We make compact site machinery and sell it through specialist dealers to interior demolition contractors.
They need a remote controlled demolition machine with a hydraulic breaker, for rooms where an excavator can't go and nobody should stand beside the tool.

1. Folded, it drives through a doorway 700 mm clear.
2. It is a 500 kg class machine without its tool. Ready to work with its breaker, it weighs no more than 650 kg, for site hoists.
3. The chisel reaches 2.2 m out from the centre of swing, and ceilings 2.7 m high. It covers 220 degrees without moving the machine.
4. It can break a floor under ducts that hang 1.2 m above it.
5. It carries tools of up to 80 kg, mounting included, at full reach on any side of that swing without tipping.
6. The breaker gives at least 75 J a blow at 1,200 blows a minute, and runs a whole shift in air of 35 °C.
7. Supply is 400 V three-phase from a 16 A socket, through an IEC 60309 five-pole inlet. Motor power is 5.5 kW.
8. It travels at 2 km/h, climbs ramps of 25 degrees, and stands level where the floor drops 50 mm under one corner.
9. It works outdoors, in rain, dust and falling rubble.
10. It can be stopped from the remote control and at the machine, at a height of 0.6 to 1.7 m. No single electrical fault may defeat the stop.
11. Daily checks need no tools. Dealers replace seals, pins and hoses with ordinary workshop tools.
12. We need 100 a year. We are steel fabricators and machinists. We can't commission hardened tooling for body-sized pieces, and two fitters build each machine.

The designer's answer:

## What the doorway does to stability

The door limits the machine to about 600 mm wide, while an 80 kg tool hangs more than 2 m out. That is the worst load case. I estimate the three arm links at 22, 33 and 30 kg, the rest of the machine at 420 kg, and put the tool's centre 0.3 m beyond the wrist.

Standing on tracks 590 mm over their outsides, with the arm to one side, the overhang gives 197 kg·m about the track's edge. The machine answers with 420 × 0.295 = 124 kg·m, so it tips. It needs feet that fold.

## Main choices

| Question | Taken | Rejected | Why |
|---|---|---|---|
| Support | Four folding legs, feet 530 mm from the centreline | Tracks alone | 223 kg·m against 159, instead of 124 against 197 |
| What slews | Turret and arm | Whole upper body | The power pack's hood reaches 660 mm behind the slew axis and would sweep a 1.4 m circle |
| Arm | Three links: 505, 812, 588 mm | Two of 950 mm | Breaking a floor 1.15 m ahead, the two-link elbow stands 1.4 m high; three links keep their pins below 0.9 m |
| Arm valves | On the turret | On the chassis | Two oil lines cross the slew instead of twelve |

The first link leans back over the hood, which has a channel for it. Fully stretched, the chisel reaches 50 + 359 + 812 + 588 + 740 = 2,549 mm from the slew axis. Upward it reaches 3.10 m.

## Oil, and force at every joint

A 5.5 kW motor turns a 14 cm³ pump at 1,450 rpm: 20 L/min. At 15 MPa that is 5.0 kW of oil power. Relief is at 18 MPa. The motor takes 11 A and the 24 V supply 0.8 A, within the socket's 16 A once running.

Cylinder figures below are at 15 MPa. Where the load pulls on the rod, only the ring round it counts.

| Axis | Needed | Available |
|---|---|---|
| Shoulder, bore 60, full reach | 2.3 kN·m | 31.8 kN × 97 mm = 3.1 kN·m |
| Elbow, bore 50, end of stroke | 1.8 kN·m | 29.5 kN × 77 mm = 2.3 kN·m |
| Knuckle, bore 50, end of stroke | 0.8 kN·m | 29.5 kN × 66 mm = 1.9 kN·m |
| Wrist, bore 40 through rockers and link | 0.24 kN·m | at least 0.6 kN·m |
| Slew, 5 degrees out of level | 0.21 kN·m | 0.83 kN·m |
| Two tracks, 25 degree ramp with 10% rolling drag | 3.0 kN | 2 × 250 N·m / 92 mm = 5.4 kN |
| Legs, lifting | 5.8 kN in all | about 4.6 kN a foot |

Cylinder 2 stands on the first link, not on the turret, so its own ends stop the elbow in every pose. Load-holding checks lock the cylinders, and spring brakes hold the slew and track motors.

The slew motor drives a 17-tooth pinion in a 92-tooth ring, 5.4:1. The overhang of 2.4 kN·m puts about 4 × 2,400 / (12 × 0.302) = 2.6 kN on the worst of the ring's twelve inner M8 screws. Two 45 mm posts meet a tongue on the chassis and end the slew at 122.5 degrees each way. A rotary union carries the oil; the wires twist in its 24 mm bore.

## Breaker

Oil over the piston acts on 368 mm², and 113 mm² below always pushes back. The difference, 255 mm² × 15 MPa = 3.8 kN, gives about 90 J over 24 mm. I estimate 1,400 blows a minute. A gas accumulator evens out the flow, and an oil cushion catches the piston when the chisel breaks through.

Blows take 90 × 1,400 / 60 = 2.1 kW. The other 2.9 kW, plus about 0.5 kW of pump loss, heats the oil. The cooler gives off 0.1 kW/K, so the oil settles some 34 K above the air at the cooler. That air has first passed the motor, whose heat is still to be added. A baffle sends the hot air out through the hood's side.

## Pieces and how they are made

At 100 a year, laser-cut plate and welding jigs suit the structure. Tooling stays at a casting pattern, forming tools, a small rubber mould and a steel-rule die.

| Family | Material | Process | What it asks of the shape |
|---|---|---|---|
| Chassis, turret, arms, leg sides | S355, mostly 6 to 15 mm | Laser, brake, welding | Flat sides; pin bores finished in line after welding |
| Housings, deck, track frames | S235, 3 to 6 mm | Laser, brake | Inside bends of 1.5 × thickness |
| Cylinder barrels, rods | S355 | Turned; honed or chromed | 5 mm wall: 118 MPa in the plain bore of 60 at relief |
| Pistons, cylinder heads | Ductile iron | Turned | Square grooves, screwed heads |
| Pins; bushes | 42CrMo4; bronze | Turned; pins induction hardened | Two bushes a boss, grease between |
| Breaker body | Ductile iron | Sand cast, bored | 2 degrees of draft, parting on the middle plane |
| Breaker's inner steel parts | 42CrMo4 | Turned; running parts hardened and ground | Round sections |
| Hood, deck cover | ASA, 4 mm | Vacuum formed | Draft of 2 to 4 degrees, large radii |
| Idlers, rollers | C45 | Turned | Plain discs |
| Slew pinion | 16MnCr5 | Hobbed, case hardened | Keyed bore |

Motor, pump, valve banks, slew ring, rotary union, hydraulic motors, rubber tracks, cooler, radio and hoses are bought.

## Hoses, wires and the stop

Each hose that crosses a joint is cut for the ends of all strokes, so slack stands in loops when the arm folds. Clamps hold the tilt cylinder's lines and the breaker's return on the arm's right flank. The hoses of cylinder 3 run inside the second link where they pass the eye of cylinder 2.

The stop button stands 700 mm high on a mast behind an opening in the hood. Button and receiver each break two channels. Two relays then drop the contactor and the valves' supply without the controller.

## Building and servicing it

Weldments are painted and bushed first, and cylinders are built on the bench. Then come tracks, legs, the deck with its power pack, deck cover, turret, hood, guard frame, arms and housings. The power pack rides on the deck, so it goes in as one unit.

For daily checks, two pull pins free the guard frame. It tips back 25 degrees, and with the arm swung forward the unlatched hood lifts off. Cylinder heads unscrew with a pin spanner. Most pivot pins are held by one bolt through a welded flag, and a belly hatch gives access to the pump's and track motors' hoses.

## Check against the brief

| Need | Verdict |
|---|---|
| 1. Doorway | Met: 599 mm over the guard frame |
| 2. Mass | Met: 500 kg dry without breaker, 555 kg with it; oil and hoses bring it to about 587 kg |
| 3. Reach and swing | Met: 2.55 m, 3.10 m, 245 degrees |
| 4. Under 1.2 m ducts | Steel about 1.0 m high; hose loops to be tested |
| 5. 80 kg tool | Joints hold it; stability 1.4 to the side from estimated masses, to be tested |
| 6. Breaker | 90 J, 1,400 a minute and oil near 70 °C, before the motor's heat, are estimates, to be tested |
| 7. Supply | Met when running: 5.5 kW, about 12 A. The direct start draws several times that; it must be worked out against the socket's breaker, and a soft starter added if that would trip |
| 8. Travel | 2.6 km/h and ramp pull met by calculation; grip on the ramp to be tested; feet reach 65 mm below the tracks |
| 9. Weather and rubble | To be tested |
| 10. Stop | Height met; fault behaviour to be tested |
| 11. Service | Met: hood off without tools; pins, seals and hoses with hand tools, a puller and a heat gun for the locked pistons |
| 12. Volume and tooling | No hardened tool for body-sized pieces; two-fitter build to be tested |

Weak spots still open, to be settled before release:

- The neck of the second link is estimated at 225 MPa with the cylinders at relief, or twice the machine's weight on the chisel. The stress range at its welds must be worked out against their fatigue class, and the neck made deeper or thicker if it is over. Then it needs a fatigue test.
- The breaker's spool cap seals across 0.1 mm of play without a back-up ring. It must get one, and a groove with room for it.
- Nothing stops the operator from curling the chisel into the deck. There are no joint sensors, and he steers by eye. Either a mechanical stop or sensors that cut the movement must be added.

design.py (build123d, millimetres) builds the pieces and their assembly, and ends with product, the parts list, where each made piece names the folder of its shop programs. Part 1 of 6:

FILE: design.py
"""Remote controlled electro-hydraulic demolition robot, 500 kg class, with a hydraulic breaker.

The origin lies on the floor under the slew axis. The arm points to -x; the left side is -y.
An outline is a list of corners (x, y) or (x, y, radius).
"""
from collections import defaultdict, namedtuple
from contextlib import contextmanager
from functools import cache
from math import acos, atan2, cos, degrees, dist, hypot, pi, radians, sin, sqrt, tan

from build123d import *


def polar(radius, angle, about=(0, 0)):
    return about[0] + radius * cos(radians(angle)), about[1] + radius * sin(radians(angle))


def heading(a, b):
    return degrees(atan2(b[1] - a[1], b[0] - a[0]))


def carried(point, pivot, angle):
    """Where a point of a link lies when the link stands at that angle."""
    return polar(hypot(*point), angle + heading((0, 0), point), pivot)


def both_sides(half):
    """A whole outline from its +x half."""
    return half + [(-p[0], *p[1:]) for p in reversed(half)]


def bolt_circle(radius, count, start=0):
    return [polar(radius, start + 360 * k / count) for k in range(count)]


# ---------------------------------------------------------------- standard threads and fits
PITCH = {3: 0.5, 4: 0.7, 5: 0.8, 6: 1, 8: 1.25, 10: 1.5, 12: 1.75, 16: 2, 20: 2.5}
TAP_DRILL = {6: 5, 8: 6.8, 10: 8.5, 12: 10.2, 16: 14, 20: 17.5}
CLEAR = {3: 3.4, 4: 4.5, 6: 6.6, 8: 9, 10: 11, 12: 13.5, 16: 17.5}
FINE = 1.5  # pitch of oil ports (ISO 9974), glands and piston studs
PIN_PLAY, SPOOL_PLAY, PRESS, BUSH_PRESS, WELD_PLAY = 0.06, 0.04, 0.04, 0.07, 0.2
CLOSE_IN, BUSH_CLOSE_IN = 0.03, 0.06  # what pressing takes off the bore of a steel sleeve, and of a bronze bush

# ---------------------------------------------------------------- axes and pose
SLEW = 4
SHOULDER = (-50, 480)
ARM1, ARM2, ARM3 = 505, 812, 588
ARM1_ANGLE, ARM2_ANGLE, ARM3_ANGLE, TOOL_ANGLE = 44, 143.6, 226, 305
ELBOW = polar(ARM1, ARM1_ANGLE, SHOULDER)
KNUCKLE = polar(ARM2, ARM2_ANGLE, ELBOW)
WRIST = polar(ARM3, ARM3_ANGLE, KNUCKLE)
# pins on the turret, then on each link: along it from its pivot, and toward its belly
CYL1_BASE, LASHING_EYE = (68, 503), (-122, 486)
CYL1_EYE = (533, -81)
CYL2_BASE, CYL2_EYE = (16, 60), (158, 25)  # cylinder 2 stands on arm 1, so its own ends stop the elbow in every pose
CYL3_BASE, CYL3_EYE = (277, 63), (98, 133)
CYL4_BASE, ROCKER_PIVOT = (31, -54), (524, 37)
ROCKER, ROCKER_ANGLE, CYL4_EYE = 226, 180, (159, -28)
HOLDER_PIN = (35, -126)
ROCKER_AT = carried(ROCKER_PIVOT, KNUCKLE, ARM3_ANGLE)
ROCKER_TIP = polar(ROCKER, ROCKER_ANGLE, ROCKER_AT)
HOLDER_AT = carried(HOLDER_PIN, WRIST, TOOL_ANGLE)
LINK = dist(ROCKER_TIP, HOLDER_AT)

# ---------------------------------------------------------------- pivots
PIN, MAIN_PIN = 25, 30
BUSH = {PIN: (30, 25), MAIN_PIN: (36, 30)}  # outside, length
BOSS = {PIN: 45, MAIN_PIN: 50}
EYE_FLAT = 19
FLAG_T, FLAG_ARM, FLAG_HOLE = 6, 32, 20
GREASE_DEPTH = {PIN: 41, MAIN_PIN: 48}  # the grease comes out between the two bushes
ANCHOR_HEAD, KEEPER_T = 30, 3  # head and keeper of an anchor pin lie flush in the beam, for the leg swings over them
# widths inside and outside each fork
TURRET_IN, TURRET_OUT = 106, 130
ARM1_IN, ARM1_OUT = 80, 104
LUG_IN, LUG_OUT = 64, ARM1_IN
ARM2_IN, ARM2_OUT = 62, 78
ARM3_IN, ARM3_OUT = 80, 96
ROCKER_IN, ROCKER_OUT = 98, 118
HOLDER_IN, HOLDER_OUT = 120, 144
BEAM_IN, BEAM_OUT = 62, 78
LEG_IN, LEG_OUT = ARM3_IN, ARM3_OUT
END_PLAY = 2

# ---------------------------------------------------------------- cylinders, inside
Ram = namedtuple("Ram", "bore rod closed stroke floor block reverse")
CYL1 = Ram(60, 30, 431, 170, 170, 76, False)
CYL2 = Ram(50, 30, 367, 260, 29, 76, False)
CYL3 = Ram(50, 30, 397, 289, 29, 186, False)
CYL4 = Ram(40, 25, 357, 248, 29, 76, True)
LEG_CYL = Ram(50, 30, 280, 151, 29, 76, True)
WORKING_MPA, RELIEF_MPA, PUMP_FLOW = 15, 18, 20e6 / 60  # 20 L/min
BARREL_WALL, ROD_STUD = 5, 20
CAP_SEAT, CAP_STEP, CAP_BEVEL = 10, 1, 4  # the cap lies on a step in the barrel, and is welded all round on its end face
PISTON, PISTON_NOSE = 25, 6
GLAND, GLAND_FLANGE, GLAND_THREAD = 30, 6, 13
PISTON_FLATS = (27, 5)  # across, high
PORT, PORT_IN = 5, 3  # oil hole, and its distance from the end of the chamber
BLOCK_W, BLOCK_H, BLOCK_END, BLOCK_PORT_Z, BLOCK_HOLE_X = 30, 24, 12, 12, 8
BLOCK_SADDLE, PIPE_BLOCK_X = 6, 36  # stock under a port block for its saddle; the pipe's block starts clear of the seal weld
PIPE, PIPE_WALL, PIPE_Z, PIPE_SEAT = 10, 2, 8, 6
ELBOW_D, ELBOW_H, ELBOW_SADDLE = 18, 16, 4
BANJO_T, BANJO_TAIL, HOSE_END_L = 14, 40, 45

# ---------------------------------------------------------------- hoses, by their outside
DN6, DN10, DN12, FERRULE = 10, 17, 20, 6  # the pump's flow runs at 4.7 m/s in DN10 (pressure) and 2.6 in DN12 (return)
HOSE_PORT, ELBOW_END_Z = {DN10: 18, DN12: 22}, 28
CLAMP_L, CLAMP_H = 30, 28
# wide, and each hose with its place from the screw
CLAMPS = {"Twin clamp": ((-18, 18), [(DN6, -10), (DN6, 10)]), "Triple clamp": ((-32, 30), [(DN6, -24), (DN6, -10), (DN10, 16)])}
ARM2_CLAMPS, ARM2_CLAMP_TURNS, ARM3_CLAMP, ARM3_CLAMP_TURN = [(110, -24), (330, -24), (478, -12)], (0, 0, 15), (90, 16), -20  # on the right flanks
POST_CLAMP, DISC_CLAMP = (-108, 482), (-82, 142)  # behind the rear post, and on the disc
WEB_SLOTS, WEB_SLOT = (96, 228), (64, 36)  # the hoses of cylinder 3 run inside arm 2 between these, past the eye of cylinder 2

# ---------------------------------------------------------------- chassis
TUB_FRONT, TUB_REAR, TUB_IN, TUB_T = -336, 641, 146, 8
TUB_BOTTOM, FLOOR_T, NOSE_TOP = 62, 6, 295
FLOOR_TOP = TUB_BOTTOM + FLOOR_T
KEEL = [(TUB_FRONT, 140), (-285, TUB_BOTTOM), (545, TUB_BOTTOM), (TUB_REAR, 140)]  # both ends rise, so that the tracks meet a kerb first
HATCH_X, HATCH, HATCH_RIM = 446, (132, 200), 28  # in the floor of the pump's bay
HATCH_SCREWS = [(HATCH_X - 60, -112), (HATCH_X - 60, 112), (HATCH_X + 78, 0)]  # their nuts stand clear of the track motors' way in
SEAT_Z, SEAT_T, SEAT_FRONT, SEAT_STEP, SEAT_HOLE, SEAT_HALF = 360, 15, -215, 200, 256, 168
FACING = 2  # milled off both seats of the slewing bearing after welding; the step locates the bearing
RING_Z = SEAT_Z - FACING
TANK_WALLS, TANK_T = (134, 350), 6  # the tank is the tub between these walls, 15 L
TUNNEL_AT, TUNNEL_D, TUNNEL_WALL = (-70, 220), 88.9, 3.2
TUNNEL_L = TANK_WALLS[1] - TANK_WALLS[0] + 3 * TANK_T
SUCTION_AT, FILTER_AT, FILLER_AT, DRAIN_AT = (15.5, 232), (312, 68), (312, -20), (220, 0)
SENSOR_AT = (110, 290)
MANHOLE_AT, MANHOLE, MANHOLE_STACK = (60, 256), (110, 156), (10, 3, 6)  # clean-out: hole and cover; flange, gasket and cover thick
MANHOLE_BOLTS, GASKET_SQUEEZE = bolt_circle(67, 6), 0.5
SUCTION_X, SUCTION_PIPE = 401, (26.9, 2.6, 156, 132, 70)  # across, wall, run, drop, bend: it stays under oil on a 30 degree slope
CROSS_X, CROSS_Z, CROSS, CROSS_WALL = (60, 300), 118, 50, 5
NECK, NECK_WALL, NECK_Z = (150, 80), 6, 190
DECK_Z, DECK_T, DECK_HALF, DECK_X, SKIRT_Z, DECK_CUT = 390, 6, 266, (88, 662), 310, 190
DECK_HORN = (25, 205)  # the deck reaches forward round the slewing bearing, under the cover
RAIL, RAIL_X = (25, 12), (215, 640)
DECK_SCREWS = [(x, y) for x in (300, 626) for y in (-167, 167)]
BEAM_X = (TUB_FRONT - TUB_T - BEAM_IN - BEAM_OUT / 2, TUB_REAR + TUB_T + BEAM_IN + BEAM_OUT / 2)
INLET_AT, INLET_PITCH = (0, 325), 60  # IEC 60309 flange
INLET_BOX, INLET_BOX_Y = (76, 26), (-62, 40)  # high and deep; its two ends
# the stop button stands 700 high on a mast, above the folded legs, and is shrouded by an opening in the hood's back
STOP_MAST_AT, STOP_MAST, STOP_MAST_T, STOP_H, STOP_OPENING, STOP_GLAND_AT = (617, 130), (54, 24), 3, 310, 80, (628, 88)
LEG_HOSE_AT, LEG_HOSE_HOLE = (52, 258), 36

# ---------------------------------------------------------------- tracks
TRACK_Y, TRACK_W, TRACK_PITCH, TRACK_LINKS, SPROCKET_TEETH = 230, 130, 72, 27, 8
AXLE_Z, BELT_IN, BELT_OUT = 120, 86, 110
BELT_PITCH_R = SPROCKET_TEETH * TRACK_PITCH / 2 / pi
WHEELBASE = (TRACK_LINKS - SPROCKET_TEETH) * TRACK_PITCH / 2
IDLER_X = -203
SPROCKET_X = IDLER_X + WHEELBASE
FRAME_X, FRAME_Z, FRAME_IN, FRAME_T, WINDOW_X = (-248, 370), (73, 160), 100, 6, (-112, -24)
WINDOW_R, RAIL_DEPTH = 15, 34  # the rails bridge the window: 70 MPa in them and 160 at its corners, with the machine's whole weight on one idler
ROLLER_X, ROLLER_D, WHEEL_W, AXLE_L = (25, 255), 60, 40, 80
ROLLER_Z = AXLE_Z - BELT_IN + ROLLER_D / 2
BEARING = (20, 42, 12)  # 6004, sealed on both sides
YOKE_H, YOKE_T, YOKE_BACK, BRIDGE_T, TENSION_X = 60, 8, -112, 15, -50
SPROCKET_T, HUB_D, HUB_L = 20, 50, 40
# orbital motors: the slew motor has an SAE A flange, the track motors a wheel flange behind their long pilot
PILOT, MOTOR_BOLTS, MOTOR_FLANGE, MOTOR_PORTS, SHAFT, KEY = 82.55, 106.4, 14, 18, 25, (8, 15.8)
WHEEL_PILOT, WHEEL_FLANGE, WHEEL_BOLTS = 80, (100, 18), bolt_circle(51.5, 4, 45)

# ---------------------------------------------------------------- outriggers: outward and up from the leg's pivot
LEG_PIVOT, LEG_ANCHOR, LEG_PIN = (155, 180), (-20, 90), (55, 360)
LEG_POSE = {"front left": 0, "front right": 13, "rear left": 7, "rear right": 0}
LEG_SIDE = [(-38, -38, 36), (42, -38, 30), (100, 220, 13), (100, 385, 13), (73, 467, 4), (30, 467, 6), (-99, 98, 14), (-38, 10, 30)]
LEG_SOLE = [(49, -5), (100, 220), (100, 385), (70, 476)]
LEG_BACK = ((28, 461), (-94, 112))
LEG_WEB_T, PAD_D, PAD_T = 5, 78, 15
LEG_LIFT = 11.1

# ---------------------------------------------------------------- slew
DISC_D, DISC_Z, DISC_T = 374, 415, 15
MODULE, RING_TEETH, PINION_TEETH, BACKLASH, PINION_W = 3, 92, 17, 0.2, 28
PINION_Y = -MODULE * (RING_TEETH - PINION_TEETH) / 2
RING_H, RING_RACE, RING_D, RING_PLAY = 40, 323, 372, 0.1
INNER_BOLTS, OUTER_BOLTS = bolt_circle(151, 12, 15), bolt_circle(174, 12, 15)
# two posts under the turret meet a tongue of the ring seat at the ends of the slew
SLEW_END, STOP_POST_D, STOP_POST_R, STOP_POST_ANGLE, TONGUE_TIP = 122.5, 45, 103, 60, 78
TONGUE_HALF = polar(STOP_POST_R, STOP_POST_ANGLE - SLEW_END)[0] - STOP_POST_D / 2
# the oil crosses the slew in a rotary union under the disc; its hoses rise through a grommet between the posts, the wires through its bore
UNION_D, UNION_H, UNION_PILOT, UNION_BORE, UNION_STEM, UNION_FOOT, UNION_PEG = 90, 130, 50, 24, 44, (72, 40), 12
UNION_BOLTS, UNION_PAD, UNION_PORTS, STEM_TURN = bolt_circle(36, 4, 45), 64, {DN10: (-14, -110), DN12: (13, -74)}, 25
UNION_Z = DISC_Z - DISC_T
STEM_PORT_Z = -UNION_H - 1 - UNION_FOOT[1] / 2
STEM_PORTS = {DN10: 18, DN12: -17}
DISC_HOSE_AT, DISC_HOSE_HOLE = (0, 98), 52
UNION_STAY, STAY_LUG, STAY_BOLTS = (44, 8), (34, 10), both_sides([(11, 20)])  # wide and thick; high and thick
CHEEK = [(-132, DISC_Z), (104, DISC_Z), (100, 537, 30), (-50, 516, 100), (-160, 516, 28)]
LAMP_WIRE_AT, LAMP_WIRE_HOLE, BUS_GLAND_AT = (-72, 431), 14, (-32, 435)  # in the cheeks
# lamp housing on the left
POST_X, POST_T, POST_IN, LAMP_SHELF = (-81, 87), 6, -86, 637
HOUSING_T, ROOF_Z = 4, 790
LEFT_ROOF = [(-80, ROOF_Z), (-202, ROOF_Z), (-220, ROOF_Z - 18), (-220, 622)]
FOOT_REACH = 38
LEFT_FEET = [(x, y) for x in (POST_X[0] - 22, POST_X[1] + 22) for y in (-97, -122)]
LEFT_LAMP = (-47, -143)
# valve housing on the right
WALL_Y, WALL_X = 80, (-115, 108)
RIGHT_ROOF = [(110, 767), (-158, 725), (-192, 645), (-198, 562)]
RIGHT_FEET = [(x, WALL_Y + 30) for x in (-88, -66, 66, 88)]
RIGHT_LAMP = (-100, 650)
LAMP, LAMP_DEPTH, LAMP_LIFT, LAMP_PLUG = 94, 56, 26, (0, 14, 12)
VALVE = (190, 150, 84)  # length, height, depth
VALVE_AT, CHASSIS_VALVE_X = (14, 615), -180
VALVE_BOLTS = [(x, y) for x in (-78, 78) for y in (-25, 25)]
VALVE_PORTS = [(x, y) for x in range(-75, 76, 25) for y in (-18, 18)]
VALVE_TANK_PORT = (-VALVE[0] / 2, 0, 34)

# ---------------------------------------------------------------- arms
# S355: with the cylinders at relief pressure, or twice the machine's weight on the chisel, arms 1 and 3 carry 150 MPa and the neck of arm 2 225
ARM1_SIDE = [(-34, -36, 32), (60, -32, 60), (465, -33, 45), (507, -110, 24), (561, -108, 24), (542, 42, 30), (420, 48, 150), (300, 30, 300), (170, 30, 300), (-34, 42, 32)]
ARM1_TUBE, ARM1_TUBE_WALL, ARM1_TUBE_X, ARM1_MITRE = (50, 80), 6, (62, 456), 18  # the mitre lets its back wall run on into the neck
ARM1_LUG = [(-32, -34, 30), (ARM1_TUBE_X[0], -29), (ARM1_TUBE_X[0], 62, 20), (28, 90, 24), (-8, 84, 22), (-32, 14, 30)]
ARM2_SIDE = [(-34, -32, 30), (135, -60, 300), (365, -58, 150), (470, -36, 300), (600, -30, 500), (846, -34, 32), (846, 38, 32), (735, 18, 150), (560, 16, 300),
             (360, 12, 45), (290, 104, 34), (142, 51, 40), (112, 20, 50), (55, 20, 80), (-34, 42, 30)]
ARM2_TOP = [(765, -31), (600, -28), (470, -34), (365, -56), (135, -58), (45, -43)]
ARM2_BOTTOM = [(45, 0), (480, 0), (560, 14), (765, 14)]
ARM2_WEB_T, ARM2_WEB_R = 6, 15
ARM3_SIDE = [(-32, -22, 30), (10, -84, 26), (66, -82, 26), (52, -22, 25), (85, -2, 30), (520, -3, 40), (575, -36, 30), (623, -34, 30), (623, 28, 30), (540, 72, 30),
             (155, 77, 35), (122, 163, 24), (78, 160, 24), (22, 72, 120), (-32, 22, 30)]
ARM3_TUBE, ARM3_TUBE_X, ARM3_TUBE_Y, ARM3_SCREW = (60, 80), (135, 490), 38, (285, 18)
ARM_TUBE_WALL = 5
ROCKER_SIDE = [(2, 42, 27), (-42, 0, 27), (62, -96, 95), (262, -30, 30), (250, 40, 30), (165, 10, 100), (70, -52, 42)]
LINK_T = 10
ROD_GUARD_L, GUARD_HALF, GUARD_T = 315, 31, 3
FENDER_LIFT = 13
COUPLING_X, COUPLING_Y, COUPLING_Z, COUPLING_L, COUPLING_TAIL = 600, -20, 72, 123, 80

# ---------------------------------------------------------------- tool holder and breaker
ADAPTER_X, ADAPTER, ADAPTER_T, BREAKER_Y = 80, (150, 170), 20, -50
EAR = [(-44, 44, 37), (-2, -166, 31), (ADAPTER_X - 12, -146, 20), (ADAPTER_X, -123), (ADAPTER_X, 23)]
ADAPTER_BOLTS = [(y, z) for y in (-44, 44) for z in (-38, 38)]
LOOP_D, LOOP_R, LOOP_Z = 22, 40, (55, 135)
DRAFT = 2
# along the breaker: x, from y, to y, half width, corner radius, and the belly's if it differs
BREAKER_ROWS = [(0, -65, 65, 60, 18), (62, -65, 65, 60, 18), (85, -64, 56, 52, 20), (170, -62, 54, 50, 24), (225, -48, 48, 43, 24), (328, -48, 46, 41, 24),
                (342, -52, 60, 50, 14, 38), (412, -50, 60, 50, 14, 40), (426, -40, 40, 39, 32), (438, -39, 39, 38, 33), (444, -35, 35, 34, 30)]
BREAKER_L = BREAKER_ROWS[-1][0]
ACC_X, ACC_Y, ACC_D, ACC_T, ACC_ROOM, DIAPHRAGM = 125, 68, 120, 24, 76, 90
ACC_BOLTS, ACC_SINK, GAS_PLUG = bolt_circle(53.5, 6, 20), (15, 8), polar(32, 168)  # class 12.9 screws: 14 kN each at the relief valve's pressure
ACC_BOSS, ACC_RECESSES = ACC_D + 4, [(DIAPHRAGM, 20), (ACC_ROOM, 24)]
# the diaphragm lies in a dished support, with its bead in a rebate and its pad over the oil holes
SUPPORT_T, DISH, DISH_FLOOR, BEAD, WEB_T, PAD, RUBBER_SQUEEZE = 18, 6, 32, (3.5, 2), 2.5, 5, 0.5
SUPPORT_HOLES = [(0, 0), *bolt_circle(6.5, 6), *bolt_circle(13, 12, 15)]
PLUG_RING, PLUG_SINK, RELIEF_RING, PORT_FACE_X, PORT_FACE_D = 18, 2, 23, 95, 27  # spot faces
RIB_Y, RIB_D, SPINE, SPINE_W = 90, 150, [(180, 30), (340, 30), (340, 52), (210, 59, 15), (196, 76), (180, 60)], 28
FLUTE, SIDE_FLUTE = (60, 56, 32), (26, 86, 53, 34)  # between the bolt lugs: length, floor, width; and on the sides: from, to, floor, radius
RELIEF_BOSS = (34, 18, 46)  # across, from y, to y
PORT_BLOCK, PORT_BLOCK_Z = [(90, -60, 10), (172, -60, 10), (172, 42, 12), (90, 42, 18)], 92
OIL_PORT, DRAIN_PORT, RELIEF_AT = (-40, 76), 8, (148, -78)
RETAINER_AT, RETAINER_D, RETAINER_Y, LOCK_PIN_D, LOCK_PIN_Y, GREASE_AT = (366, 22), 16, (-44, 58), 6, 42, (376, -14)
LOCK_PIN_X = RETAINER_AT[0] - RETAINER_D / 2 - 1
# Inside the breaker
# The ring under the piston's lower land (113 mm2) is always under pressure and lifts it, while the oil over the upper land (368 mm2) leaves by the restrictor.
# At 29.5 of lift the lower land opens the pilot hole to pressure: the spool rises, the upper chamber gets pressure, and 3.8 kN drive the piston down.
# 4.5 before the blow the piston's neck opens the pilot hole to the drain, and the spool falls back. At 20 L/min and 15 MPa: 1,400 blows a minute of about 90 J.
# When the chisel breaks through, the lower land shuts its feed hole and the oil under it brakes the piston over 10. In the last 1 the neck of its nose opens that ring to the drain,
# so it stays on the step of the bore, 5 short of the hanging chisel, until the work pushes it up again. The nose seals and their bush see only the drain's pressure.
TAIL_D, LAND_D, NOSE_D, CHISEL_D = 30, 37, 35, 40
BREAKER_BORES = [(50, 67), (46, 80), (LAND_D, 183), (NOSE_D, 206), (50, 320), (52, 390), (53, BREAKER_L)]  # diameter, and where each ends
(_, LAND_END), (_, SEAL_BUSH_X), (SEAL_BUSH_D, SEAL_BUSH_END), (_, TOOL_BUSH_X), (TOOL_BUSH_D, _) = BREAKER_BORES[2:]
GUIDE_END, GUIDE_FLANGE, GUIDE_RECESS, GUIDE_BOLTS = 66, (86, 14), (87, 15), bolt_circle(34, 4, 45)  # 5.7 kN a screw at the relief valve's pressure
CAP_HEAD, CAP_RECESS, CAP_THREAD, CAP_THREAD_L, CAP_THREAD_END = (31, 3), (32, 19), 28, 7.5, 35
LEAD_IN = (1, 3)  # wide and long: the cone at the mouth of each bore that takes an O-ring
CHISEL_TOP, CHISEL_L, CHISEL_PLAY, BLOW, OVERRUN = 298, 342, 18, 51, 13
PISTON_TOP, PISTON_NECK, IDLE_NECK, PISTON_END = 53, (125, 153), (202.5, 0.5), CHISEL_TOP - CHISEL_PLAY + OVERRUN
SPOOL_Y, SPOOL_D, SPOOL_TRAVEL, SLEEVE_TOP = -44, 16, 8, 60
SPOOL_BORES = [(24, 47), (22, 112), (20, 141), (14, 158)]  # cap, sleeve, collar, stem
UPPER_X, RETURN_X, DRAIN_X, PILOT_X, PRESSURE_X, LOWER_X, RESTRICTOR = 73, 119, 122, 138, 156, 168.5, 2.7
SEAL_VENT = (SEAL_BUSH_X, 5, -21), (DRAIN_X, DRAIN_PORT, -36)  # from behind the seal bush to the drain gallery
TIP = (ADAPTER_X + ADAPTER_T + CHISEL_TOP + CHISEL_L, BREAKER_Y)

# ---------------------------------------------------------------- covers and guard frame
SHELL, SEAL_T, SEAL_FREE = 4, 8, 12
HOOD_Z, HOOD_HALF, HOOD_DRAFT, HOOD_LEAN, HOOD_REAR, HOOD_TOP = DECK_Z + SEAL_T, 258, 3, 4, 660, 800
HOOD_CENTRE, HOOD_R, HOOD_EDGE, CHANNEL = (740, 365), 510, 45, (72, 122, 20)
# the fan draws 310 cm2 of air in at the rear, past the motor, and blows it through the cooler and out at the right side
VENT_D = 25
HOOD_VENTS = [(x, z) for x in range(385, 566, 30) for z in (425, 455, 485, 515, 545, 575, 625) if (x, z) not in ((385, 545), (385, 575), (415, 575), (445, 575))]
REAR_VENTS = [(y, z) for y in range(-150, 151, 30) for z in range(515, 666, 30) if dist((y, z), (STOP_MAST_AT[1], DECK_Z + STOP_H)) > STOP_OPENING / 2 + 20]
PANEL_RISE, STRAP_Y = 6, -35
COVER_Z, COVER_X, COVER_HALF, COVER_CUT = (308, 400), (-335, 110), 275, 193
HOOD_LATCH, COVER_LATCH = ((282, 368), (298, 470)), ((136, 334), (-14, 366))  # anchor, keeper
BUFFER_AT, BUFFER_D = (-140, 148), 20
GUARD_D, GUARD_WALL, GUARD_R, GUARD_FOOT, GUARD_TOP, GUARD_TAB_T = 26.9, 2.6, 70, (420, 305), (520, 838), 6
GUARD_PLAY = 0.5
GUARD_Y = DECK_HALF + GUARD_PLAY + GUARD_TAB_T + GUARD_D / 2
GUARD_H = dist(GUARD_FOOT, GUARD_TOP)
# With its two pins pulled the frame tips back onto its stop screws, and the unlatched hood lifts straight off
GUARD_PIVOT, GUARD_SWING, PIVOT_D = (460, 334), 25, 16
GUARD_STOP_R, GUARD_STOP_ANGLE, GUARD_PIN_AT, GUARD_PIN_D = 66, 157, (370, 330), 10
GUARD_BOLTS = [GUARD_PIVOT, polar(GUARD_STOP_R, GUARD_STOP_ANGLE, GUARD_PIVOT)]
SKIRT_BOLT, COVER_SCREW, COVER_CORNER = (215, 326), (52, 366), (-200, 38)  # the screw: along the slanted side, and high
BRACE_D, BRACE_REACH = 12, 75
SWIVEL_X, SWIVEL_D, SWIVEL_ANGLE, CABLE_ARM = 602, 84, 8, 232
SWIVEL_T, CABLE_ARM_T = 10, 6

# ---------------------------------------------------------------- power pack and electrics
MOTOR_X, B5_FLANGE, B5_SPIGOT, B5_BOLTS = 520, 250, 180, bolt_circle(107.5, 4, 45)
BELL_T, BELL_H, BELL_D = 14, 110, 190
PUMP_PILOT, PUMP_BOLTS = 36.5, [(x, y) for x in (-35.7, 35.7) for y in (-32.5, 63.5)]  # European group 2 flange
PUMP_PORTS, FILTER_PORT, FILTER_TURN = (58, 15.5, -62), (37, 0, 44), -55
PUMP_OUTLET = (42, *PUMP_PORTS[1:])
COOLER_AT, COOLER, COOLER_PORT_X, COOLER_PORT_Y, COOLER_PORTS, FAN_D = (485, 202), (240, 63, 270), -122, -4, (40, 190), 225
BAFFLE_T, BAFFLE_SCREWS = 3, [(22, z) for z in (90, 220)]
BOX_X, BOX_Y, BOX_H, BOX_WALL, LID = (345, 615), (-128, -238), 232, 3, 14
BOX_BOLTS, COOLER_BOLTS = [(375, -206), (590, -206)], [(COOLER_AT[0] + x, COOLER_AT[1]) for x in (-90, 90)]
BOARD, BOARD_AT, BOARD_LIFT = (120, 90), (480, 456), 6
BOARD_HOLES = [(x, y) for x in (-55, 55) for y in (-40, 40)]
VALVE_BUS = ["SCREEN", "+24V_VALVES", "GND", "CANH", "CANL"]  # the pin order of an M12 CAN socket, CiA 303-1
PLUGS = {"J1": ["+24V", "GND"], "J2": ["STOP_FEED", "STOP1", "STOP2", "GND"], "J3": ["+24V_SAFE", "COIL_N", "MIRROR", "GND"], "J4": VALVE_BUS, "J5": VALVE_BUS + [None],
         "J6": ["+24V_LOGIC", "GND", "CANH", "CANL", "STOP1", "K1_COIL", "K2_COIL", "STOP2"], "J7": ["+24V_AUX", None, "FAN_N"], "J8": ["OIL", "GND"],
         "J10": ["+24V_AUX", "+24V_AUX", "LAMP_N", "LAMP_N"]}
STARTER_AT, SUPPLY_AT, RECEIVER_AT = (576, 506), (486, 566), (470, -198)
STARTER, STARTER_SIDE, DEVICE_SHOULDER = (45, 180, 95), 18, 40  # breaker over contactor, and the modules beside them
GLANDS = {"mains": (368, 590), "motor": (386, 545), "earth": (400, 510), "stop": (366, 510), "fan": (400, 476), "sensor": (366, 476), "turret": (400, 442), "valves": (366, 442),
          "lamps": (383, 412)}
GLAND_KINDS = defaultdict(lambda: ("Cable gland", 12), mains=("Mains gland", 20), motor=("Motor gland", 20), valves=("Bus gland", 16), turret=("Bus gland", 16),
                          stop=("Control gland", 12))
EARTH_AT, BOND_AT, TUB_EARTH_AT, RECEIVER_LEAD = (430, -114), (430, 114), (115, 300), 20
BRIDGE = (28, 12, 4)  # welded bridges for cable ties


# ================================================================ sketch and feature helpers
def rounded(before, corner, after, radius):
    """Start, middle and end of the arc that rounds a corner."""
    a, b = (before - corner).normalized(), (after - corner).normalized()
    half = acos(a.dot(b)) / 2
    return corner + a * radius / tan(half), corner + (a + b).normalized() * radius * (1 / sin(half) - 1), corner + b * radius / tan(half)


def path(corners, closed=False):
    points = [Vector(*c[:2]) for c in corners]
    runs = [rounded(points[k - 1], p, points[(k + 1) % len(points)], c[2]) if len(c) > 2 else (p,) for k, (p, c) in enumerate(zip(points, corners))]
    with BuildLine() as line:
        for k, run in enumerate(runs):
            if k or closed:
                Line(runs[k - 1][-1], run[0])
            if len(run) > 1:
                ThreePointArc(*run)
    return line.wire()


def outline(corners):
    with BuildSketch() as sketch:
        make_face(path(corners, closed=True).edges())
    return sketch.sketch


def bend_radius(t):
    return 1.5 * t


def folded(corners, t, radius=None):
    """Section of a bent sheet: one face runs through the corners, the metal lies to its left."""
    points = [Vector(*c) for c in corners]
    ways = [(b - a).normalized() for a, b in zip(points, points[1:])]
    near, far, radius = [], [], radius or bend_radius(t)
    for p, a, b in zip(points, [ways[0], *ways], [*ways, ways[-1]]):
        q = p + Vector(-a.Y - b.Y, a.X + b.X) * (t / (1 + a.dot(b)))
        left = a.cross(b).Z > 0
        near.append((p.X, p.Y) if a is b else (p.X, p.Y, radius + t * left))
        far.append((q.X, q.Y) if a is b else (q.X, q.Y, radius + t * (not left)))
    return outline(near + far[::-1])


def holes(d, *points):
    with Locations(*points):
        Circle(d / 2, mode=Mode.SUBTRACT)


def rod(d, at, along, length, mode=Mode.ADD):
    with Locations(Plane(origin=at, z_dir=along)):
        Cylinder(d / 2, length, align=UP, mode=mode)


def bore(d, at, along, depth, point=False):
    rod(d, at, along, depth, Mode.SUBTRACT)
    if point:
        with Locations(Plane(origin=Vector(at) + Vector(along) * depth, z_dir=along)):
            Cone(d / 2, 0, 0.3 * d, align=UP, mode=Mode.SUBTRACT)


Drilling = namedtuple("Drilling", "at along d depth tap tap_depth pitch", defaults=(None, None, None))


def drill(drillings):
    for hole in drillings:
        bore(hole.d, hole.at, hole.along, hole.depth, point=True)
        if hole.tap:
            bore(hole.tap, hole.at, hole.along, hole.tap_depth)


def block(x, y, z, mode=Mode.ADD):
    with Locations((min(x), min(y), min(z))):
        Box(abs(x[1] - x[0]), abs(y[1] - y[0]), abs(z[1] - z[0]), align=Align.MIN, mode=mode)


def hexagon(flats, z, height, mode=Mode.ADD):
    with BuildSketch(Plane.XY.offset(z)) as sketch:
        RegularPolygon(flats / 2, 6, major_radius=False)
    extrude(sketch.sketch, height, mode=mode)


def spin(section, mode=Mode.ADD):
    """Revolves a half section of (radius, z) corners."""
    revolve(Plane.XZ * outline(section), Axis.Z, mode=mode)


def sleeve(outside, inside, length, edge=0.5, start=0):
    a, b, end = outside / 2, inside / 2, start + length
    skin = [(a - edge, start), (a, start + edge), (a, end - edge), (a - edge, end)]
    return skin + ([(b + edge, end), (b, end - edge), (b, start + edge), (b + edge, start)] if inside else [(0, end), (0, start)])


def gear(teeth, root, tip, thin=0, turn=0):
    """Involute spur outline, 20 degree pressure angle, with a tooth at the angle turn."""
    pitch = MODULE * teeth / 2
    base = pitch * cos(radians(20))
    involute = lambda r: tan(acos(min(base / r, 1))) - acos(min(base / r, 1))
    half = lambda r: degrees((pi * MODULE / 2 - thin) / 2 / pitch + involute(pitch) - involute(r))
    radii = (max(base, root), (max(base, root) + tip) / 2, tip)
    with BuildSketch() as sketch:
        with BuildLine():
            for k in range(teeth):
                mid = turn + 360 * k / teeth
                for side in (-1, 1):
                    ThreePointArc(*(polar(r, mid + side * half(r)) for r in radii))
                    if root < base:
                        Line(polar(root, mid + side * half(base)), polar(base, mid + side * half(base)))
                ThreePointArc(polar(tip, mid - half(tip)), polar(tip, mid), polar(tip, mid + half(tip)))
                Line(polar(root, mid + half(root)), polar(root, mid + 360 / teeth - half(root)))
        make_face()
    return sketch.sketch


def keyway(length):
    block((0, KEY[1]), (-KEY[0] / 2, KEY[0] / 2), (0, length), Mode.SUBTRACT)


def box_tube(size, wall, length):
    with BuildPart() as part:
        with BuildSketch():
            RectangleRounded(*size, 2 * wall)
            RectangleRounded(size[0] - 2 * wall, size[1] - 2 * wall, wall, mode=Mode.SUBTRACT)
        extrude(amount=length)
    return part.part


def round_tube(d, wall, length):
    with BuildPart() as part:
        with BuildSketch():
            Circle(d / 2)
            holes(d - 2 * wall, (0, 0))
        extrude(amount=length)
    return part.part


def turned(section):
    with BuildPart() as part:
        spin(section)
    return part.part


UP = (Align.CENTER, Align.CENTER, Align.MIN)
X, Y, Z = Vector(1, 0, 0), Vector(0, 1, 0), Vector(0, 0, 1)


# ================================================================ chassis
def make_tub_side():
    under = SEAT_Z - SEAT_T
    with BuildPart() as part:
        with BuildSketch():
            add(outline([*KEEL, (TUB_REAR, DECK_Z - DECK_T), (SEAT_STEP, DECK_Z - DECK_T), (SEAT_STEP, under),
                         (SEAT_FRONT, under), (TUB_FRONT + 45, NOSE_TOP, 20), (TUB_FRONT, NOSE_TOP)]))
            holes(WHEEL_PILOT + 0.3, (SPROCKET_X, AXLE_Z))
            holes(CLEAR[10], *[(SPROCKET_X + x, AXLE_Z + z) for x, z in WHEEL_BOLTS])
        extrude(amount=TUB_T)
    return part.part


def make_tub_floor():
    """Its section lies in x and y; z runs to the machine's left."""
    with BuildPart() as part:
        extrude(folded(KEEL, FLOOR_T), TUB_IN, both=True)
        with BuildSketch(Plane((0, TUB_BOTTOM, 0), x_dir=X, z_dir=Y)):
            with Locations(*[(CHASSIS_VALVE_X + x, y) for x, y in VALVE_BOLTS], *HATCH_SCREWS):
                Circle(CLEAR[8] / 2)
            with Locations(DRAIN_AT):
                Circle(6)
            with Locations((-50, 100)):
                Circle(10)  # rain drain
            with Locations((HATCH_X, 0)):
                RectangleRounded(*HATCH, 25)
        extrude(amount=FLOOR_T, mode=Mode.SUBTRACT)
    return part.part


def make_belly_hatch():
    """Through it the pump's and the track motors' hoses are connected."""
    with BuildPart() as part:
        with BuildSketch():
            with Locations((HATCH_X, 0)):
                RectangleRounded(HATCH[0] + 2 * HATCH_RIM, HATCH[1] + 2 * HATCH_RIM, HATCH_RIM)
            holes(20, (HATCH_X, 0))  # rain drain
        extrude(amount=FLOOR_T)
        with Locations(*[(*at, FLOOR_T) for at in HATCH_SCREWS]):
            CounterSinkHole(CLEAR[8] / 2, 9, counter_sink_angle=90)
    return part.part


END_PLATE_Z = KEEL[0][1] - 4


def make_tub_front():
    with BuildPart() as part:
        with BuildSketch():
            add(outline(both_sides([(TUB_IN + TUB_T, END_PLATE_Z), (TUB_IN + TUB_T, NOSE_TOP)])))
            holes(LEG_HOSE_HOLE, *both_sides([LEG_HOSE_AT]))
            holes(12, (0, NECK_Z - 26))
        extrude(amount=TUB_T)
    return part.part


INLET_SCREWS = [(INLET_AT[0] + s * INLET_PITCH / 2, INLET_AT[1] + t * INLET_PITCH / 2) for s in (-1, 1) for t in (-1, 1)]


def make_tub_rear():
    wing = DECK_HALF - DECK_T - 1
    with BuildPart() as part:
        with BuildSketch():
            add(outline(both_sides([(TUB_IN + TUB_T, END_PLATE_Z), (TUB_IN + TUB_T, SKIRT_Z - 30, 10), (wing, SKIRT_Z, 5), (wing, DECK_Z - DECK_T, 10)])))
            holes(LEG_HOSE_HOLE, *both_sides([LEG_HOSE_AT]))
            holes(12, (0, NECK_Z - 26))
            holes(56, INLET_AT)
            holes(CLEAR[6], *INLET_SCREWS)
            holes(6, TUB_EARTH_AT)
        extrude(amount=TUB_T)
    return part.part


def tank_wall(ports):
    with BuildPart() as part:
        with BuildSketch():
            add(outline(both_sides([(TUB_IN, FLOOR_TOP), (TUB_IN, SEAT_Z - SEAT_T)])))
            holes(TUNNEL_D + WELD_PLAY, TUNNEL_AT)
            for d, at in ports:
                holes(d, at)
        extrude(amount=TANK_T)
    return part.part


def make_tank_front_wall():
    return tank_wall([(MANHOLE[0], MANHOLE_AT)])


def make_tank_rear_wall():
    return tank_wall([(SUCTION_PIPE[0] + WELD_PLAY, SUCTION_AT), (12, SENSOR_AT)])


def manhole_disc(t, bolt_holes, opening):
    with BuildPart() as part:
        with BuildSketch():
            Circle(MANHOLE[1] / 2)
            holes(bolt_holes, *MANHOLE_BOLTS)
            if opening:
                holes(opening, (0, 0))
        extrude(amount=t)
    return part.part


def make_tank_flange():
    """Seal welded inside and outside; the wall behind it closes its threads."""
    return manhole_disc(MANHOLE_STACK[0], 8, MANHOLE[0])


def make_tank_gasket():
    return manhole_disc(MANHOLE_STACK[1], CLEAR[8], MANHOLE[0])


def make_tank_cover():
    return manhole_disc(MANHOLE_STACK[2], CLEAR[8], 0)


def make_suction_pipe():
    d, wall, run, drop, radius = SUCTION_PIPE
    with BuildPart() as part:
        with BuildSketch(Plane.XZ) as section:
            Circle(d / 2)
            holes(d - 2 * wall, (0, 0))
        sweep(section.sketch, path([(0, 0), (0, run, radius), (-drop, run)]))
    return part.part


def make_hose_tunnel():
    return round_tube(TUNNEL_D, TUNNEL_WALL, TUNNEL_L)


FILTER_SCREWS = [(FILTER_AT[0], FILTER_AT[1] + y) for y in (-45, 45)]


def ring_seat_blank():
    rear = TANK_WALLS[1] + TANK_T
    half = [(SEAT_FRONT, SEAT_HALF, 8), (SEAT_STEP, SEAT_HALF), (SEAT_STEP, TUB_IN), (rear, TUB_IN)]
    with BuildPart() as part:
        with BuildSketch():
            add(outline(half + [(p[0], -p[1], *p[2:]) for p in reversed(half)]))
            holes(SEAT_HOLE, (0, 0))
            add(outline(both_sides([(TONGUE_HALF, -SEAT_HOLE / 2 - 2), (TONGUE_HALF, -TONGUE_TIP, 5)])))
            holes(60, FILTER_AT)
            holes(20, FILLER_AT)
            holes(8, *INNER_BOLTS, *FILTER_SCREWS, *[(BUFFER_AT[0], s * BUFFER_AT[1]) for s in (-1, 1)])
        extrude(amount=SEAT_T)
    return part.part


def make_ring_seat():
    with BuildPart() as part:
        add(ring_seat_blank())
        bore(RING_RACE + RING_PLAY, (0, 0, SEAT_T), -Z, FACING)
    return part.part


CROSS_L = 2 * (TRACK_Y - FRAME_T) - FRAME_IN
STUB_L = CROSS_L / 2 - TUB_IN - TUB_T


def make_cross_member():
    return box_tube((CROSS, CROSS), CROSS_WALL, 2 * TUB_IN)


def make_frame_pad():
    with BuildPart() as part:
        with BuildSketch():
            RectangleRounded(110, CROSS, 8)
        extrude(amount=STUB_L)
    return part.part


def make_deck_rail():
    with BuildPart() as part:
        with BuildSketch():
            with Locations((sum(RAIL_X) / 2, 0)):
                Rectangle(RAIL_X[1] - RAIL_X[0], 2 * (DECK_SCREWS[1][1] - TUB_IN - TUB_T))
            holes(8, *[(x, 0) for x, _ in DECK_SCREWS[::2]])
        extrude(amount=RAIL[1])
    return part.part


def make_tie_bridge():
    wide, high, t = BRIDGE
    with BuildPart() as part:
        extrude(outline(both_sides([(wide / 2 - 6, high - 5, 2), (wide / 2 - 6, 0), (wide / 2, 0), (wide / 2, high, 4)])), t, dir=Z)
    return part.part


def make_beam_neck():
    return box_tube(NECK, NECK_WALL, BEAM_IN)


BEAM_ANCHOR = (LEG_PIVOT[0] + LEG_ANCHOR[0], LEG_PIVOT[1] + LEG_ANCHOR[1])
BEAM_T = (BEAM_OUT - BEAM_IN) / 2


def make_beam_plate():
    (y, z), (ay, az) = LEG_PIVOT, BEAM_ANCHOR
    with BuildPart() as part:
        with BuildSketch():
            add(outline(both_sides([(y + 33, z - 33, 32), (y + 33, z + 18, 32), (ay + 22, az + 27, 24), (ay - 24, az + 27, 20), (ay - 44, az - 20, 12)])))
            holes(BOSS[PIN] + WELD_PLAY, *both_sides([LEG_PIVOT]))
            holes(24, (0, NECK_Z + 22))  # towing eye
        extrude(amount=BEAM_T)
        with Locations(*[(*at, BEAM_T) for at in both_sides([BEAM_ANCHOR])]):
            CounterSinkHole(PIN / 2, ANCHOR_HEAD / 2, counter_sink_angle=90)
    return part.part


DECK_SECTION = [(DECK_HALF, SKIRT_Z), (DECK_HALF, DECK_Z), (-DECK_HALF, DECK_Z), (-DECK_HALF, SKIRT_Z)]
SKIRT_HOLES = [(CLEAR[8], at) for at in GUARD_BOLTS] + [(GUARD_PIN_D + 0.2, GUARD_PIN_AT), (8, SKIRT_BOLT), (6, HOOD_LATCH[0]), (6, COVER_LATCH[0])]


def make_rear_deck():
    """Its section lies in x and y; z runs toward the machine's rear."""
    top = Plane((0, DECK_Z, 0), x_dir=Z, z_dir=Y)
    with BuildPart() as part:
        extrude(Plane.XY.offset(DECK_X[0]) * folded(DECK_SECTION, DECK_T), DECK_X[1] - DECK_X[0], dir=Z)
        block((-DECK_HORN[1], DECK_HORN[1]), (DECK_Z - DECK_T, DECK_Z), (DECK_HORN[0], DECK_X[0]))
        with BuildSketch(top):
            Circle(DECK_CUT)
            with Locations((MOTOR_X, 0)):
                Circle(BELL_D / 2 + 1)
            with Locations((331, 14)):
                RectangleRounded(122, 236, 15)
            with Locations(*[(MOTOR_X + x, y) for x, y in B5_BOLTS]):
                Circle(CLEAR[12] / 2)
            with Locations(*DECK_SCREWS, *BOX_BOLTS, *COOLER_BOLTS):
                Circle(CLEAR[8] / 2)
            with Locations(EARTH_AT, BOND_AT):
                Circle(3)
            with Locations(STOP_GLAND_AT):
                Circle(6)
        extrude(amount=-DECK_T, mode=Mode.SUBTRACT)
        for d, (x, z) in SKIRT_HOLES:
            bore(d, (-DECK_HALF, z, x), X, 2 * DECK_HALF)
    return part.part


STOP_MAST_SECTION = [(x, y) for y, x in both_sides([(STOP_MAST_T - STOP_MAST[0] / 2, STOP_MAST[1]), (STOP_MAST_T - STOP_MAST[0] / 2, 0)])]


def make_stop_mast():
    """A channel along z; its foot is cut so that it leans with the hood's back."""
    (wide, deep), top = STOP_MAST, STOP_H + 22
    with BuildPart() as part:
        extrude(folded(STOP_MAST_SECTION, STOP_MAST_T), top, dir=Z)
        extrude(Plane.XZ * outline([(deep, STOP_H - 90), (deep, top), (10, top), (10, STOP_H - 40)]), wide, both=True, mode=Mode.SUBTRACT)
        for y in (STOP_MAST_T - wide / 2, wide / 2):
            extrude(Plane.XZ.offset(-y) * outline([(8, 0), (deep, 0), (deep, -deep * tan(radians(HOOD_LEAN)))]), STOP_MAST_T, dir=-Y)
        bore(22.5, (0, 0, STOP_H), -X, STOP_MAST_T)
    return part.part


# ================================================================ track units
FRAME_HALF = FRAME_IN / 2 + FRAME_T
FRAME_SECTION = [(FRAME_HALF, FRAME_Z[0]), (FRAME_HALF, FRAME_Z[1]), (-FRAME_HALF, FRAME_Z[1]), (-FRAME_HALF, FRAME_Z[0])]

def make_track_frame():
    (front, rear), low = FRAME_X, FRAME_Z[0]
    with BuildPart() as part:
        extrude(Plane.XY.offset(front) * folded(FRAME_SECTION, FRAME_T), rear - front, dir=Z)
        with BuildSketch(Plane.ZY):
            with Locations((sum(WINDOW_X) / 2, low)):
                RectangleRounded(WINDOW_X[1] - WINDOW_X[0], 142, WINDOW_R)  # window to both nuts of the tensioner
            add(outline([(front, low), (front + 22, low), (front, low + 28)]))
        extrude(amount=FRAME_HALF, both=True, mode=Mode.SUBTRACT)
        with BuildSketch(Plane((0, FRAME_Z[1], front), x_dir=Z, z_dir=Y)):
            RectangleRounded(2 * (YOKE_BACK + 25 - front), WHEEL_W + 10, 4)  # the idler backs off 32 in this slot to free the track
        extrude(amount=-FRAME_T, mode=Mode.SUBTRACT)
    return part.part


def make_roller_rail():
    top, low = AXLE_Z - YOKE_H / 2, ROLLER_Z - 16
    with BuildPart() as part:
        with BuildSketch():
            add(outline([(FRAME_X[0] + 25, top), (FRAME_X[0] + 25, top - 15), (WINDOW_X[0] - 40, top - RAIL_DEPTH, 40), (ROLLER_X[0] - 50, top - RAIL_DEPTH, 40),
                         (ROLLER_X[0] - 20, low, 15), (ROLLER_X[1] + 20, low, 15), (ROLLER_X[1] + 60, top - 15), (ROLLER_X[1] + 60, top)]))
            with Locations(*[(x, low) for x in ROLLER_X]):
                SlotCenterToCenter(2 * (ROLLER_Z - low), CLEAR[8], rotation=90, mode=Mode.SUBTRACT)
        extrude(amount=(FRAME_IN - AXLE_L) / 2)
    return part.part


def make_tension_plate():
    with BuildPart() as part:
        with BuildSketch():
            add(outline(both_sides([(FRAME_IN / 2, -22), (FRAME_IN / 2, FRAME_Z[1] - FRAME_T - AXLE_Z, 12)])))
            holes(CLEAR[16], (0, 0))
        extrude(amount=10)
    return part.part


def make_yoke_arm():
    back = YOKE_BACK - IDLER_X + BRIDGE_T
    with BuildPart() as part:
        extrude(outline([(back, -YOKE_H / 2), (back, YOKE_H / 2), (-28, YOKE_H / 2, 12), (-28, -YOKE_H / 2, 12)]), YOKE_T, dir=Z)
        with Locations((0, 0, YOKE_T)):
            CounterSinkHole(CLEAR[8] / 2, 9, counter_sink_angle=90)
    return part.part


def make_yoke_bridge():
    with BuildPart() as part:
        with BuildSketch():
            Rectangle(AXLE_L, YOKE_H - 12)
            holes(16, (0, 0))
        extrude(amount=BRIDGE_T)
    return part.part


def wheel(d):
    seat, wide = (BEARING[1] - 0.02) / 2, BEARING[2]  # N7
    return turned([(d / 2 - 2, 0), (d / 2, 2), (d / 2, WHEEL_W - 2), (d / 2 - 2, WHEEL_W), (seat + 0.5, WHEEL_W), (seat, WHEEL_W - 0.5), (seat, WHEEL_W - wide),
                   (seat - 3, WHEEL_W - wide), (seat - 3, wide), (seat, wide), (seat, 0.5), (seat + 0.5, 0)])


def make_idler():
    return wheel(2 * BELT_IN)


def make_track_roller():
    return wheel(ROLLER_D)


AXLE_HOLES = [Drilling((0, 0, z), way, TAP_DRILL[8], 24, 8, 19) for z, way in ((0, Z), (AXLE_L, -Z))]


def axle_section():
    r, collar = (BEARING[0] + 0.01) / 2, (AXLE_L - WHEEL_W) / 2 + BEARING[2]  # k6
    half = [(0, 0), (r - 1, 0), (r, 1), (r, collar), (r + 2.5, collar)]
    return half + [(a, AXLE_L - z) for a, z in reversed(half)]


def make_wheel_axle():
    with BuildPart() as part:
        spin(axle_section())
        drill(AXLE_HOLES)
    return part.part


def make_wheel_spacer():
    """Between a bearing's inner ring and the frame: it keeps the wheel on the track's middle."""
    return turned(sleeve(25, BEARING[0] + 0.2, (AXLE_L - WHEEL_W) / 2 - 0.1))


def make_sprocket():
    tooth = [(BELT_IN - 1, -15, 6), (BELT_IN + 17, -6, 4), (BELT_IN + 17, 6, 4), (BELT_IN - 1, 15, 6)]
    with BuildPart() as part:
        with BuildSketch():
            add(outline([(*carried(p[:2], (0, 0), 360 * k / SPROCKET_TEETH), p[2]) for k in range(SPROCKET_TEETH) for p in tooth]))
            holes(HUB_D + WELD_PLAY, (0, 0))
            holes(26, *bolt_circle(55, 4))
        extrude(amount=SPROCKET_T)
    return part.part


def hub_section():
    step = (HUB_L - SPROCKET_T) / 2
    return [(HUB_D / 2 + 3, 0), (HUB_D / 2 + 4, 1), (HUB_D / 2 + 4, step), (HUB_D / 2, step)] + sleeve(HUB_D, SHAFT, HUB_L)[2:]


def make_sprocket_hub():
    with BuildPart() as part:
        spin(hub_section())
        keyway(HUB_L)
    return part.part


def washer(d, t, screw=8):
    with BuildPart() as part:
        with BuildSketch():
            Circle(d / 2)
            holes(CLEAR[screw], (0, 0))
        extrude(amount=t)
    return part.part


def make_end_washer():
    return washer(36, 4)


def make_hose_fender():
    return washer(90, 4)


def make_fender_spacer():
    return turned(sleeve(34, CLEAR[8], FENDER_LIFT)[:4] + [(CLEAR[8] / 2, FENDER_LIFT), (CLEAR[8] / 2, 0)])


def on_belt(links):
    """A place on the belt, so many links from the top of the sprocket; its x points outward."""
    s, half = links * TRACK_PITCH, pi * BELT_PITCH_R
    if s <= half:
        return Pos(WHEELBASE, 0) * Rot(0, 0, 90 - 180 * s / half)
    if s <= half + WHEELBASE:
        return Pos(WHEELBASE + half - s, 0) * Rot(0, 0, -90)
    if s <= 2 * half + WHEELBASE:
        return Rot(0, 0, -90 - 180 * (s - half - WHEELBASE) / half)
    return Pos(s - 2 * half - WHEELBASE, 0) * Rot(0, 0, 90)


def make_rubber_track():
    cores = [on_belt(k + 0.5) for k in range(TRACK_LINKS)]
    tread = outline([(BELT_OUT - 5, -25), (AXLE_Z, -17), (AXLE_Z, 17), (BELT_OUT - 5, 25)])
    guide = outline([(BELT_IN + 2, -14), (BELT_IN + 2, 14), (BELT_IN - 15, 7), (BELT_IN - 15, -7)])
    with BuildPart() as part:
        with BuildSketch():
            with Locations((WHEELBASE / 2, 0)):
                SlotCenterToCenter(WHEELBASE, 2 * BELT_OUT)
                SlotCenterToCenter(WHEELBASE, 2 * BELT_IN, mode=Mode.SUBTRACT)
            add([at * tread for at in cores])
        extrude(amount=TRACK_W / 2, both=True)
        with BuildSketch(*[Plane.XY.offset(s * (WHEEL_W / 2 + 8)) for s in (-1, 1)]):
            add([at * guide for at in cores])
        extrude(amount=6, both=True)
        with Locations(*[on_belt(k) * Pos(BELT_IN + 12, 0) for k in range(TRACK_LINKS)]):
            Box(36, 34, SPROCKET_T + 4, mode=Mode.SUBTRACT)
    return part.part


# ================================================================ outriggers
def flag_hole(at, angle):
    return polar(FLAG_ARM, angle, at)


def side_plate(corners, t, bores, flags=(), slots=()):
    """One side of a fork: bores are (diameter, place), flags are (pin, direction) of the screws that lock the pins."""
    with BuildPart() as part:
        with BuildSketch():
            add(outline(corners))
            for d, at in bores:
                holes(d, at)
            for at, angle in flags:
                holes(8, flag_hole(at, angle))
            for at, size in slots:
                with Locations(at):
                    SlotOverall(*size, mode=Mode.SUBTRACT)
        extrude(amount=t)
    return part.part


LEG_FLAGS = [((0, 0), 60), (LEG_PIN, 90)]


def make_leg_side():
    return side_plate(LEG_SIDE, (LEG_OUT - LEG_IN) / 2, [(PIN, (0, 0)), (PIN, LEG_PIN)], LEG_FLAGS)


def along_sheet(a, b, distance):
    """The plane of a sheet's flat from a to b, so far from a: x along it, z out of the metal."""
    way = (Vector(*b) - Vector(*a)).normalized()
    return Plane(Vector(*a) + way * distance, x_dir=way, z_dir=(way.Y, -way.X, 0))


PAD_PLANE = along_sheet(*LEG_SOLE[2:], dist(*LEG_SOLE[2:]) - LEG_IN / 2 - 6)


def make_leg_sole():
    with BuildPart() as part:
        extrude(folded(LEG_SOLE, LEG_WEB_T), LEG_IN / 2, both=True)
        with BuildSketch(along_sheet(*LEG_SOLE[2:], dist(*LEG_SOLE[2:]))):
            Rectangle(70, LEG_IN)
            with Locations((-50, 0)):
                RectangleRounded(100, LEG_IN, 32, mode=Mode.SUBTRACT)
        with BuildSketch(along_sheet(*LEG_SOLE[:2], 50)):
            RectangleRounded(62, 18, 5)  # lets rubble out
        with BuildSketch(along_sheet(*LEG_SOLE[1:3], 140)):
            SlotOverall(46, 10, rotation=90)
        extrude(amount=-LEG_WEB_T, mode=Mode.SUBTRACT)
    return part.part


def make_leg_back():
    with BuildPart() as part:
        with BuildSketch():
            Rectangle(dist(*LEG_BACK), LEG_IN, align=(Align.MIN, Align.CENTER))
        extrude(amount=LEG_WEB_T)
    return part.part


def make_foot_pad():
    return turned([(0, 0), (PAD_D / 2 - 3, 0), (PAD_D / 2, 3), (PAD_D / 2, PAD_T - 5), (PAD_D / 2 - 10, PAD_T), (0, PAD_T)])


# ================================================================ pins, bushes, bosses
def pin_section(d, span):
    """From the plain end; the flag is welded on the spigot."""
    r, spigot = (d - PIN_PLAY) / 2, (FLAG_HOLE - WELD_PLAY) / 2
    return [(0, 0), (r - 1, 0), (r, 1), (r, span), (spigot, span), (spigot, span + FLAG_T - 1), (spigot - 1, span + FLAG_T), (0, span + FLAG_T)]


def grease_ways(d):
    return [Drilling((0, 0, 0), Z, TAP_DRILL[8], GREASE_DEPTH[d] + 4, 8, 16), Drilling((d / 2, 0, GREASE_DEPTH[d]), -X, 4, d / 2)]


def rocker_pin_holes():
    """Greased from the flag's end, since the plain end takes a screw."""
    outlet = ROCKER_OUT - GREASE_DEPTH[PIN]
    return [Drilling((0, 0, 0), Z, TAP_DRILL[8], 24, 8, 19), Drilling((0, 0, ROCKER_OUT + FLAG_T), -Z, TAP_DRILL[8], GREASE_DEPTH[PIN] + FLAG_T + 4, 8, 16),
            Drilling((PIN / 2, 0, outlet), -X, 4, PIN / 2)]


def pin(d, span, drillings=None):
    with BuildPart() as part:
        spin(pin_section(d, span))
        drill(drillings or grease_ways(d))
    return part.part


def make_shoulder_pin():
    return pin(MAIN_PIN, TURRET_OUT)


def make_elbow_pin():
    return pin(MAIN_PIN, ARM1_OUT)


def make_knuckle_pin():
    return pin(MAIN_PIN, ARM3_OUT)


def make_wrist_pin():
    return pin(MAIN_PIN, HOLDER_OUT)


def make_turret_pin():
    return pin(PIN, TURRET_OUT)


def make_first_arm_pin():
    return pin(PIN, ARM1_OUT)


def make_lug_pin():
    return pin(PIN, LUG_OUT)


def make_second_arm_pin():
    return pin(PIN, ARM2_OUT)


def make_arm_and_leg_pin():
    return pin(PIN, ARM3_OUT)


def make_rocker_pin():
    return pin(PIN, ROCKER_OUT, rocker_pin_holes())


def make_holder_pin():
    return pin(PIN, HOLDER_OUT)


NIPPLE_WELL = (15, 10)  # across, deep
ANCHOR_HOLES = [Drilling((0, 0, KEEPER_T), Z, TAP_DRILL[8], 24, 8, 20), Drilling((0, 0, KEEPER_T), Z, 13, 1),
                Drilling((0, 0, BEAM_OUT - NIPPLE_WELL[1]), -Z, TAP_DRILL[8], 32, 8, 16), Drilling((PIN / 2, 0, BEAM_OUT / 2), -X, 4, PIN / 2)]


def anchor_section(r, tight):
    seat, head, well = (BEAM_OUT + BEAM_IN) / 2, ANCHOR_HEAD / 2, NIPPLE_WELL[0] / 2
    return [(0, KEEPER_T), (PIN / 2 - 0.5, KEEPER_T), (r, KEEPER_T + r - PIN / 2 + 0.5), (r, seat - 0.5), (tight, seat), (tight, BEAM_OUT - head + tight), (head - 0.5, BEAM_OUT - 0.5),
            (head - 0.5, BEAM_OUT), (well, BEAM_OUT), (well, BEAM_OUT - NIPPLE_WELL[1]), (0, BEAM_OUT - NIPPLE_WELL[1])]


def make_anchor_pin():
    """The land under its head is pressed into the beam, so that it doesn't turn. The grease nipple's thread takes a puller."""
    with BuildPart() as part:
        spin(anchor_section((PIN - PIN_PLAY) / 2, (PIN + BUSH_PRESS) / 2))
        drill(ANCHOR_HOLES)
    return part.part


KEEPER_SECTION = [(CLEAR[8] / 2, 0), (ANCHOR_HEAD / 2 - KEEPER_T, 0), (ANCHOR_HEAD / 2 - 1, KEEPER_T - 1), (ANCHOR_HEAD / 2 - 1, KEEPER_T), (CLEAR[8] / 2, KEEPER_T)]


def make_anchor_keeper():
    with BuildPart() as part:
        spin(KEEPER_SECTION)
        with Locations((0, 0, KEEPER_T)):
            CounterSinkHole(CLEAR[8] / 2, 9, counter_sink_angle=90)
    return part.part


def make_pin_flag():
    with BuildPart() as part:
        with BuildSketch():
            Circle(17)
            SlotCenterPoint((FLAG_ARM / 2, 0), (FLAG_ARM, 0), 22)
            holes(FLAG_HOLE, (0, 0))
            holes(CLEAR[8], (FLAG_ARM, 0))
        extrude(amount=FLAG_T)
    return part.part


def bush(d):
    """Pressing closes its bore to size."""
    return turned(sleeve(BUSH[d][0] + BUSH_PRESS, d + BUSH_CLOSE_IN, BUSH[d][1]))


def make_bush():
    return bush(PIN)


def make_main_bush():
    return bush(MAIN_PIN)


def boss_section(d, length):
    return sleeve(BOSS[d], BUSH[d][0], length, start=-length / 2)
